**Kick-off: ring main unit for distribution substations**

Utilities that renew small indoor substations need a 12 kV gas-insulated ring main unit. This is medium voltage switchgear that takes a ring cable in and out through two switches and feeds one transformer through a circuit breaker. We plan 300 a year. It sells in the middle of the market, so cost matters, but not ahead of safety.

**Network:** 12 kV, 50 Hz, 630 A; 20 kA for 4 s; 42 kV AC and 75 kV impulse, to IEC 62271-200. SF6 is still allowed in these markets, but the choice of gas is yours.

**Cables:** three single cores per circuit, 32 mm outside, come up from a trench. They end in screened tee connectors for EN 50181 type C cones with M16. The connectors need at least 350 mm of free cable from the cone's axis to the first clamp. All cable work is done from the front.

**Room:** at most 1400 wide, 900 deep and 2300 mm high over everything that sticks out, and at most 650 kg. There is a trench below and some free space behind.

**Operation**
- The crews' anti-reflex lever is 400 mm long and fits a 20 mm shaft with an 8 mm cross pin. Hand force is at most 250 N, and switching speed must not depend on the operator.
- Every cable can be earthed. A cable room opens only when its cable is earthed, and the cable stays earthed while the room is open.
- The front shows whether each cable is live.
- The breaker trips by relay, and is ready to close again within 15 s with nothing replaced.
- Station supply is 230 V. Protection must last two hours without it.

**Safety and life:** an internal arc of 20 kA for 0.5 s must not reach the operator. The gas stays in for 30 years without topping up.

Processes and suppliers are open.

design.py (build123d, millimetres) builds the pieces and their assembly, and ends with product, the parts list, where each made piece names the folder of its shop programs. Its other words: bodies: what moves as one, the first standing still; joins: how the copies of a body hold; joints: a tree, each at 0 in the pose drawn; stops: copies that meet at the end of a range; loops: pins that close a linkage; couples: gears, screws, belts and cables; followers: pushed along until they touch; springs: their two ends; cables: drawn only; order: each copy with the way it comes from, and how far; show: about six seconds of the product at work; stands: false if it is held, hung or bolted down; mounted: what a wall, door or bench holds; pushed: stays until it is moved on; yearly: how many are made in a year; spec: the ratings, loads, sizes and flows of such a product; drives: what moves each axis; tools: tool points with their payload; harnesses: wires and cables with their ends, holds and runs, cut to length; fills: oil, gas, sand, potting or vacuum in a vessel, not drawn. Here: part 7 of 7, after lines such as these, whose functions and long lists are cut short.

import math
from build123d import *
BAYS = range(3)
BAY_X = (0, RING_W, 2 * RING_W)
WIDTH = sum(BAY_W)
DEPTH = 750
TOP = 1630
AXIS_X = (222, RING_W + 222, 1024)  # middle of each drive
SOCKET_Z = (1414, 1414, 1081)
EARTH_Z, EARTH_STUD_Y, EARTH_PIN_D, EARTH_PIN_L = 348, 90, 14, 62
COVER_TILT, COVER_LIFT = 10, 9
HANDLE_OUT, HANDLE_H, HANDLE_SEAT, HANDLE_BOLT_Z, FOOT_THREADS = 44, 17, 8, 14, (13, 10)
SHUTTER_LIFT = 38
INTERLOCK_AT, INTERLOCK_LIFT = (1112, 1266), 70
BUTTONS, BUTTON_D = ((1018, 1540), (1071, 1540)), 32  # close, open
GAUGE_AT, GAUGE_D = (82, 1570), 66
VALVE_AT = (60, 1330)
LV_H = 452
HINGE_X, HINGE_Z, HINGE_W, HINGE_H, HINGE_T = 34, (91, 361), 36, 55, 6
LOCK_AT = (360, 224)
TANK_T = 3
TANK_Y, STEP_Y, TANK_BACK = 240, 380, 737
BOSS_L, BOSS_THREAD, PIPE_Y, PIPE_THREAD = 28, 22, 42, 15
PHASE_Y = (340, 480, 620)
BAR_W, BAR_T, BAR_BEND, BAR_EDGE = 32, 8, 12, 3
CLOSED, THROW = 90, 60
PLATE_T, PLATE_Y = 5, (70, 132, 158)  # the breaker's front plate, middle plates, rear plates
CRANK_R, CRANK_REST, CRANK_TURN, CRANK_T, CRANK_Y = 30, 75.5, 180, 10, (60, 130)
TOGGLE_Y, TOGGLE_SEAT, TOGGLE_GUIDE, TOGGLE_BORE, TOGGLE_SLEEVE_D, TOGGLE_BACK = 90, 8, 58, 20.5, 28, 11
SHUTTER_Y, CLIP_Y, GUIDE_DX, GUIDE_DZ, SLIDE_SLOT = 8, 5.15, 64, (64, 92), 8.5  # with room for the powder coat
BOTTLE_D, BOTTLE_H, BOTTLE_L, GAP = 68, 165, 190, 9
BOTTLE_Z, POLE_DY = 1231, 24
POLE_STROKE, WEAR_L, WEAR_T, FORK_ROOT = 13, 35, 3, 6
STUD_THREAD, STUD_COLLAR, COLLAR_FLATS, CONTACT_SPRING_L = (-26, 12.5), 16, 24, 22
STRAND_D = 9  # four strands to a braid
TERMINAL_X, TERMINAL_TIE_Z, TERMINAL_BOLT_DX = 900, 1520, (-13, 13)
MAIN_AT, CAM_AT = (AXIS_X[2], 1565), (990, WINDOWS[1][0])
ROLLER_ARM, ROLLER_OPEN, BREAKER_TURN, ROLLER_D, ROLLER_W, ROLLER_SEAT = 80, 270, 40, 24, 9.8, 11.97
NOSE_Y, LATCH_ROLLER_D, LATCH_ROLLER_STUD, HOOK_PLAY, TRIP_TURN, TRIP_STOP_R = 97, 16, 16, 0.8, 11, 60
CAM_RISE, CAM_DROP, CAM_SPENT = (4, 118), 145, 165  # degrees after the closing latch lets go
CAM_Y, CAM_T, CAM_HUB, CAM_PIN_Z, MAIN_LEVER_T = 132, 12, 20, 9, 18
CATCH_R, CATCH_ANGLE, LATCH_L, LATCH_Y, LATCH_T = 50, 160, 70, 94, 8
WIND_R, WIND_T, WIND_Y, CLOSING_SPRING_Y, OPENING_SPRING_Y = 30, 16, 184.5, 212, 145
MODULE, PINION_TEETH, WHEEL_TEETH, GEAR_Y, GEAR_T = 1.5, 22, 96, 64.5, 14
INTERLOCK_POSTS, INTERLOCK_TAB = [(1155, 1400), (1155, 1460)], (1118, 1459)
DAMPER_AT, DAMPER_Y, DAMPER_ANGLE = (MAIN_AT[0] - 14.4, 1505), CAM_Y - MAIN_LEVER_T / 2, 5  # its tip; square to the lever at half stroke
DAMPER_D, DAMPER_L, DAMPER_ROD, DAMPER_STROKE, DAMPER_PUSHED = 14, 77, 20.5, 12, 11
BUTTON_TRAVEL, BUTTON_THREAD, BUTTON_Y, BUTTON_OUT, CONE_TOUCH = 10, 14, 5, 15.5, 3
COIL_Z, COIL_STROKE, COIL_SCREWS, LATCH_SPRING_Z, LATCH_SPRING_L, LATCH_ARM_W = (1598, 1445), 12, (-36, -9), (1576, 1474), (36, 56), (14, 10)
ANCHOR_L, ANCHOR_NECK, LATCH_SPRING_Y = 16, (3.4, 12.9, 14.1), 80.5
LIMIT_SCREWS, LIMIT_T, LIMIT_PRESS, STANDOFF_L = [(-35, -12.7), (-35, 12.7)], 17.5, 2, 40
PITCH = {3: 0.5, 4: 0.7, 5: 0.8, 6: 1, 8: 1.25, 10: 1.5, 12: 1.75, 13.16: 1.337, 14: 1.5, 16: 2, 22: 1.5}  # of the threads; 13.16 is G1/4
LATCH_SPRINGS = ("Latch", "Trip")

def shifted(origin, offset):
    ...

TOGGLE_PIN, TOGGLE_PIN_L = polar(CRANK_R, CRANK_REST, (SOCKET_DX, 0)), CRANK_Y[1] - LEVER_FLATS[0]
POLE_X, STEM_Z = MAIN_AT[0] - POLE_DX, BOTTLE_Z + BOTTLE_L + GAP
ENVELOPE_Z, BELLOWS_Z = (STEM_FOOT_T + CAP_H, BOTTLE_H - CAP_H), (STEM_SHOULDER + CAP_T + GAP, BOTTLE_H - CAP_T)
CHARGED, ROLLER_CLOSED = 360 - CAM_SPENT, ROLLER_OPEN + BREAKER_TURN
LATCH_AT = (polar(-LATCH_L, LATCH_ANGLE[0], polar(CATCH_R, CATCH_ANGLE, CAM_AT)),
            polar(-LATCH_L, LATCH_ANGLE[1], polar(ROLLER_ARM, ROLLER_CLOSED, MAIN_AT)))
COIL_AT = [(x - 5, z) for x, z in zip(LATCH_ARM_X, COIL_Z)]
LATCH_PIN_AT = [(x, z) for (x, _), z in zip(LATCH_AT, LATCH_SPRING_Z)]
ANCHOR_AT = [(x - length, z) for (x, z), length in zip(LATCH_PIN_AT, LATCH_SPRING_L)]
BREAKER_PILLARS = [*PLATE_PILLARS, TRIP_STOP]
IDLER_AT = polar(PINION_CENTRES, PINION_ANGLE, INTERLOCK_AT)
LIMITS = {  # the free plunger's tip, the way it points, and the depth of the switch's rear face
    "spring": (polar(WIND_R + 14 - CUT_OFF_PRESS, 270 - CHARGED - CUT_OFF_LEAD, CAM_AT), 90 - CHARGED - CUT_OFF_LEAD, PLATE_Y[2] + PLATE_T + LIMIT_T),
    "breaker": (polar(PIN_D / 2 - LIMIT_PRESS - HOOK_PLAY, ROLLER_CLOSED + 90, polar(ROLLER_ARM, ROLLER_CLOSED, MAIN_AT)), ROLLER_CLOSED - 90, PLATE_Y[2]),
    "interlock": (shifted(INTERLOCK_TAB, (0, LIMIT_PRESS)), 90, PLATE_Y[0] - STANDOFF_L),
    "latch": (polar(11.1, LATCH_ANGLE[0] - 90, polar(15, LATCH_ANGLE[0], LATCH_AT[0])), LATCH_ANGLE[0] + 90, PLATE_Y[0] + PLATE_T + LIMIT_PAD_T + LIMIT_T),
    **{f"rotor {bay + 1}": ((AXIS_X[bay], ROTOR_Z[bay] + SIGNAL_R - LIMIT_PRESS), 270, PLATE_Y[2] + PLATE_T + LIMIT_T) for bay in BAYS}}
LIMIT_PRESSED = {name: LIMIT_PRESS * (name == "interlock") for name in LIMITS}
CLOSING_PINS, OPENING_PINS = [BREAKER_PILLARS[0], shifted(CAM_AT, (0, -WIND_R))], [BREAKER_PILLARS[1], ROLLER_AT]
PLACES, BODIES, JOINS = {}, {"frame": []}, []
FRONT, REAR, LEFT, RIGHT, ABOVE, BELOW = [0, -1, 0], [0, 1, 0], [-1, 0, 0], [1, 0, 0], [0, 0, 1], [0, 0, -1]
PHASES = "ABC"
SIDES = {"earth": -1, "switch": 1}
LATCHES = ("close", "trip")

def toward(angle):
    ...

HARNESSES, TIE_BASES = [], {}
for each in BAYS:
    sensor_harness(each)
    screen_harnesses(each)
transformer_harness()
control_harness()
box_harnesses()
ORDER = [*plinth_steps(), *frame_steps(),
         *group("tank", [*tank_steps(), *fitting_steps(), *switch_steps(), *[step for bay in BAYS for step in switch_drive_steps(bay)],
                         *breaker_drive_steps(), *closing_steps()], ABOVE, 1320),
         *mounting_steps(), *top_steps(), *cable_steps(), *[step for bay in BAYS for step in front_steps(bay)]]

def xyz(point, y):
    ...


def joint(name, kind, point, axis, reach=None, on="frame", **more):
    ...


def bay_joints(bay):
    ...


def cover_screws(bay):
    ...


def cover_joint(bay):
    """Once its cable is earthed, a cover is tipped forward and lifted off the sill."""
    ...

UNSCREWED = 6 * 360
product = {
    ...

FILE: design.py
    "joints": [
        joint("interlock", "slide", xyz(INTERLOCK_POSTS[0], SHUTTER_Y), ABOVE, [0, INTERLOCK_LIFT], holds_by=["Wave washer-13", "Interlock slider-1"]),
        *[entry for bay in BAYS for entry in bay_joints(bay)],
        *[joint(f"{name} button", "slide", xyz(BUTTONS[k], PLATE_Y[0]), REAR, [0, BUTTON_TRAVEL]) for k, name in enumerate(LATCHES)],
        *[joint(f"{name} coil", "slide", xyz(COIL_AT[k], PLATE_Y[0] + PLATE_T + 14), RIGHT, [0, COIL_STROKE]) for k, name in enumerate(LATCHES)],
        joint("close latch", "hinge", xyz(LATCH_AT[0], LATCH_Y), REAR, [0, 14]),
        joint("trip latch", "hinge", xyz(LATCH_AT[1], LATCH_Y), FRONT, [0, TRIP_TURN]),
        joint("cam", "hinge", xyz(CAM_AT, CAM_Y), REAR, after={"close button": BUTTON_TRAVEL}),
        joint("idler", "hinge", xyz(IDLER_AT, GEAR_Y), REAR),
        joint("motor", "hinge", xyz(INTERLOCK_AT, GEAR_Y), REAR),
        joint("breaker", "hinge", xyz(MAIN_AT, TANK_Y), FRONT, [0, BREAKER_TURN]),
        joint("damper", "slide", xyz(DAMPER_AT, DAMPER_Y), toward(DAMPER_ANGLE), [DAMPER_PUSHED - DAMPER_STROKE, DAMPER_PUSHED]),
        *[entry for name, y in zip(PHASES, PHASE_Y) for entry in (
            joint(f"push rod {name}", "slide", [POLE_X, y + POLE_DY, STEM_Z + BAR_T + 20], BELOW, [0, POLE_STROKE]),
            joint(f"contact {name}", "slide", [POLE_X, y + POLE_DY, BOTTLE_Z + BOTTLE_H], BELOW, [0, GAP]))],
        *[joint(f"{name} limit", "slide", xyz(tip, y - LIMIT_T / 2), toward(angle + 180), [-LIMIT_PRESSED[name], 2 * LIMIT_PRESS - LIMIT_PRESSED[name]])
          for name, (tip, angle, y) in LIMITS.items()],
        joint("door", "hinge", [BAY_X[2] + HINGE_X, -HINGE_T, TOP + LV_H / 2], BELOW, [0, 180], after={"lock": 90}),
        joint("lock", "hinge", xyz(shifted((BAY_X[2], TOP), LOCK_AT), 0), FRONT, [0, 90], on="door", holds_by=["Lock plug-1", "Lock housing-1"]),
        *[cover_joint(bay) for bay in BAYS],
        *[joint(name, "screw", point, FRONT, [0, UNSCREWED], pitch=PITCH[4], comes_out=True) for bay in BAYS for name, point in cover_screws(bay).items()],
    ],
    "stops": [
        *[{"joint": f"{side} shaft {bay + 1}", "at": end, "between": [f"Dog pin-{2 * bay + k + 1}", f"Drive middle plate-{bay + 1}"]}
          for bay in BAYS for k, side in enumerate(SIDES) for end in (0, CRANK_TURN)],
        *[{"joint": f"{side} shutter {bay + 1}", "at": end, "between": [f"{side.title()} shutter-{bay + 1}", f"Guide post-{4 * bay + 2 * k + post}"]}
          for bay in BAYS for k, side in enumerate(SIDES) for end, post in ((0, 2), (SHUTTER_LIFT, 1))],
        *[{"joint": "interlock", "at": end, "between": ["Interlock slider-1", f"Long guide post-{post}"]} for end, post in ((0, 2), (INTERLOCK_LIFT, 1))],
        *[{"joint": f"{name} button", "at": BUTTON_TRAVEL, "between": [f"{colour} button-1", f"Button guide-{k + 1}"]} for k, (name, colour) in enumerate(zip(LATCHES, ("Red", "Green")))],
        {"joint": "trip latch", "at": TRIP_TURN, "between": ["Trip latch-1", f"Breaker pillar-{len(BREAKER_PILLARS)}"]},
        *[{"joint": f"contact {name}", "at": GAP, "between": [f"Moving contact-{k + 1}", f"Fixed contact-{k + 1}"]} for k, name in enumerate(PHASES)],
    ],
    "loops": [
        *[{"between": [f"toggle sleeve {bay + 1}", f"earth shaft {bay + 1}"], "at": [AXIS_X[bay] - TOGGLE_PIN[0], TOGGLE_Y, SOCKET_Z[bay] + TOGGLE_PIN[1]], "axis": FRONT} for bay in BAYS],
    ],
    "couples": [  # as while winding; on closing the cam overruns its wheel, and the gears stand still
        {"follows": "idler", "drive": "cam", "ratio": -1, "between": ["Gear wheel-1", "Gear wheel-2"]},
        {"follows": "motor", "drive": "idler", "ratio": -WHEEL_TEETH / PINION_TEETH, "between": ["Pinion-1", "Gear wheel-1"]},
    ],
    "followers": [
        *[{"joint": f"{side} lever {bay + 1}", "between": [f"Drive lever-{2 * bay + k + 1}", f"Dog pin-{2 * bay + k + 1}"], "pushed": True} for bay in BAYS for k, side in enumerate(SIDES)],
        *[{"joint": f"rotor {bay + 1}", "between": [f"Slotted disc-{bay + 1}", f"Lever pin-{2 * bay + 1}", f"Lever pin-{2 * bay + 2}"], "pushed": True} for bay in BAYS],
        *[{"joint": f"lock bar {bay + 1}", "between": [f"Lock bar-{bay + 1}", f"Dog pin-{2 * bay + 1}"], "toward": -1} for bay in BAYS],
        *[{"joint": f"feeler {bay + 1}", "between": [f"Cover feeler-{bay + 1}", f"Cover lug-{bay + 1}"], "toward": -1} for bay in BAYS],
        {"joint": "breaker", "between": ["Cam roller-1", "Closing cam-1"], "toward": -1},  # once the cam has run on, the trip latch holds it closed
        {"joint": "damper", "between": ["Damper rod-1", "Main lever-1"], "toward": 1},
        {"joint": "close latch", "between": ["Closing latch-1", "Button cone-1", "Coil plunger-1"], "toward": -1},
        {"joint": "trip latch", "between": ["Trip latch-1", "Button cone-2", "Coil plunger-2", "Latch roller-1"], "toward": -1},
        *[{"joint": f"push rod {name}", "between": [f"Wear plate-{k + 1}", f"Pole roller-{k + 1}"], "toward": -1} for k, name in enumerate(PHASES)],
        *[{"joint": f"contact {name}", "between": [f"Drive stud-{k + 1}", f"Wipe pin-{k + 1}"], "toward": 1} for k, name in enumerate(PHASES)],
        *[{"joint": f"{name} limit", "between": [*BODIES[f"{name} limit"], striker], "toward": -1}
          for name, striker in zip(LIMITS, ("Spring crank-1", "Roller pin-1", "Interlock slider-1", "Closing latch-1", *[f"Signal cam-{bay + 1}" for bay in BAYS]))],
    ],
    "springs": [
        *[{"copy": f"Toggle spring-{bay + 1}", **{end: [f"toggle {part} {bay + 1}", [AXIS_X[bay] + s * (TOGGLE_PIN[0] - TOGGLE_SEAT), TOGGLE_Y, SOCKET_Z[bay] + TOGGLE_PIN[1]]]
                                                  for end, part, s in (("from", "sleeve", -1), ("to", "rod", 1))}} for bay in BAYS],
        {"copy": "Closing spring-1", "from": ["frame", xyz(CLOSING_PINS[0], CLOSING_SPRING_Y)], "to": ["cam", xyz(CLOSING_PINS[1], CLOSING_SPRING_Y)]},
        {"copy": "Opening spring-1", "from": ["frame", xyz(OPENING_PINS[0], OPENING_SPRING_Y)], "to": ["breaker", xyz(OPENING_PINS[1], OPENING_SPRING_Y)]},
        *[{"copy": f"{LATCH_SPRINGS[k]} spring-1", "from": ["frame", xyz(ANCHOR_AT[k], LATCH_SPRING_Y)],
           "to": [f"{name} latch", xyz(LATCH_PIN_AT[k], LATCH_SPRING_Y)]} for k, name in enumerate(LATCHES)],
        *[{"copy": f"Button spring-{k + 1}", "from": ["frame", xyz(BUTTONS[k], BUTTON_Y + 20 + BUTTON_TRAVEL)], "to": [f"{name} button", xyz(BUTTONS[k], BUTTON_Y)]} for k, name in enumerate(LATCHES)],
        *[{"copy": f"Contact spring-{k + 1}", "from": [f"contact {name}", [POLE_X, y + POLE_DY, STEM_Z + BAR_T + STUD_COLLAR]],
           "to": [f"push rod {name}", [POLE_X, y + POLE_DY, STEM_Z + BAR_T + STUD_COLLAR + CONTACT_SPRING_L]]} for k, (name, y) in enumerate(zip(PHASES, PHASE_Y))],
        *[{"copy": f"Bellows-{k + 1}", "from": [f"contact {name}", [POLE_X, y + POLE_DY, BOTTLE_Z + BELLOWS_Z[0]]],
           "to": ["frame", [POLE_X, y + POLE_DY, BOTTLE_Z + BELLOWS_Z[1]]]} for k, (name, y) in enumerate(zip(PHASES, PHASE_Y))],
    ],
    # Main circuit: 12 kV, 630 A, from the ring cables of bays 1 and 2 over the busbars to the breaker's cable in bay 3.
    # Station supply: 230 V 1 A, by the gland in the box's back to terminals L, N, PE, over the right miniature breaker to the power supply.
    # Control supply: 24 V 10 A; harness Control, 1.5 mm2. Motor and closing coil have their own miniature breaker. All else hangs on the battery unit,
    # which keeps the protection alive for three hours without the 230 V, and through a fault in the motor's circuit:
    #   charging motor 2.2 A, over the limit switches of the interlock (slider right down), the spring (not yet charged) and the closing latch (let go);
    #   closing coil 4.2 A for 50 ms, from the charged spring's contact over the relay, back over the open breaker's contact;
    #   trip coil 4.2 A for 50 ms from the relay, and the counter, back over the closed breaker's contact;
    #   three auxiliary switches on the rotors to the relay's inputs; three voltage indicators, 47 mA each; relay 0.2 A.
    # Sensors: three current transformers 600/1 A, harness Transformers, 2.5 mm2, starred and earthed at the terminals, on to the relay;
    #   nine bushing screens, 43 microamps each, harnesses Sensors 1 to 3, to the voltage indicators, which also earth the 24 V minus.
    # Earth: box and door each have their own stud and wire; nine cable screens, 16 mm2, go to the earth bar.
    "harnesses": HARNESSES,
    "cables": [{"d": STRAND_D, "finish": "copper", "through": [  # the four strands of each pole's braid
        ["frame", [TERMINAL_X + BAR_W / 2, y + POLE_DY + dy, STEM_Z + BAR_T - STRAND_D / 2], RIGHT],
        ["frame", [(TERMINAL_X + POLE_X) / 2, y + POLE_DY + dy, STEM_Z - 12], RIGHT],
        [f"contact {name}", [POLE_X - BAR_W / 2, y + POLE_DY + dy, STEM_Z + BAR_T - STRAND_D / 2], RIGHT]]}
        for name, y in zip(PHASES, PHASE_Y) for dy in (k * STRAND_D for k in (-1.5, -0.5, 0.5, 1.5))],
    "drives": [
        {"joint": "cam", "by": ["Motor case-1", "Motor shaft-1"], "rated": 50, "peak": 90, "speed": 27, "brake": True},
        *[{"joint": f"{name} coil", "by": [f"Coil frame-{k + 1}", f"Coil plunger-{k + 1}"], "rated": 50, "peak": 80, "speed": 600, "brake": False} for k, name in enumerate(LATCHES)],
    ],
    "tools": [],
    "order": ORDER,

    "show": [
        {"move": {"switch shutter 1": SHUTTER_LIFT, "earth shutter 2": SHUTTER_LIFT, "interlock": INTERLOCK_LIFT, "lock": 90}, "seconds": 0.5},
        {"move": {"switch shaft 1": CRANK_TURN, "earth shaft 1": 0, "earth shaft 2": CRANK_TURN, "switch shaft 2": 0, "switch shutter 3": SHUTTER_LIFT}, "seconds": 0.7},
        {"move": {"door": 120, "cover screw 3": UNSCREWED, "cover screw 4": UNSCREWED}, "seconds": 0.8},
        {"move": {"switch shaft 3": CRANK_TURN, "earth shaft 3": 0, "cover 2": COVER_TILT - 2}, "seconds": 0.9},
        {"move": {"switch shutter 1": 0, "earth shutter 2": 0, "switch shutter 3": 0}, "seconds": 0.3},
        {"move": {"interlock": 0}, "seconds": 0.3},
        {"move": {"cam": CHARGED}, "seconds": 0.8},
        {"move": {"close button": BUTTON_TRAVEL, "close coil": COIL_STROKE}, "seconds": 0.3},
        {"move": {"cam": CHARGED + CAM_RISE[1] + 15}, "seconds": 0.5},
        {"move": {"close button": 0, "close coil": 0, "trip button": BUTTON_TRAVEL, "trip coil": COIL_STROKE}, "seconds": 0.5},
        {"move": {"cam": 360}, "seconds": 0.4},
    ],
    "fills": [{"in": "Tank floor-1", "of": "SF6 gas", "litres": 450}, *[{"in": f"Envelope-{k + 1}", "of": "vacuum", "litres": 0.28} for k in range(len(PHASES))],
              *[{"in": f"Toggle sleeve-{bay + 1}", "of": "silicone oil", "litres": 0.0075} for bay in BAYS]],
    "stands": False,
    "mounted": ["Plinth side-1", "Plinth side-2"],
    "spec": {
        "size": [WIDTH + EARTH_PIN_L, DEPTH + HANDLE_OUT, TOP + LV_H],
        "grams": 570000,
        "volts": 12000, "amps": 630, "hz": 50, "ka": 20, "bil_kv": 75, "watts_lost": 250, "cooling": "GNAN", "ip": "IP4X",
        "mates": [*[[f"Bushing-{k + 1}", "cone C"] for k in range(9)], ["Hat rail-1", "DIN rail"], ["Hat rail-2", "DIN rail"]],
        "work": [  # the operating lever gives 250 N at 400 and only winds the toggle spring, which throws the blades; three pairs rub with 32 N m
            *[{"drive": f"{side} shaft 1", "by": "arm", "out": "rotor 1", "travel": THROW, "newtons": 32000, "rated": 100000} for side in SIDES],
            {"drive": "cam", "by": "motor", "out": "contact A", "travel": GAP, "newtons": 2210, "rated": 50000}],
        # the gas is filled to 0.3 bar, and stands at 0.55 when it is hot
        "loads": [{"in": "Tank front-1", "bar": 0.55}, {"joint": "switch shaft 1", "newton_metres": 100}, {"joint": "breaker", "newton_metres": 110},
                  {"joint": "cam", "newton_metres": 50}, {"on": "Handle bar-1", "newtons": 250, "way": ABOVE}],
        "flows": [{"of": "SF6 gas", "bar": 0.3, "in": xyz(pipe, a), "out": xyz(pipe, b), "bore": 8}  # from the valve into the tank, and from the tank to the gauge
                  for pipe, a, b in ((VALVE_AT, PIPE_Y + 25, TANK_Y + TANK_T), (GAUGE_AT, TANK_Y + TANK_T, PIPE_Y + 25))],
    },
}
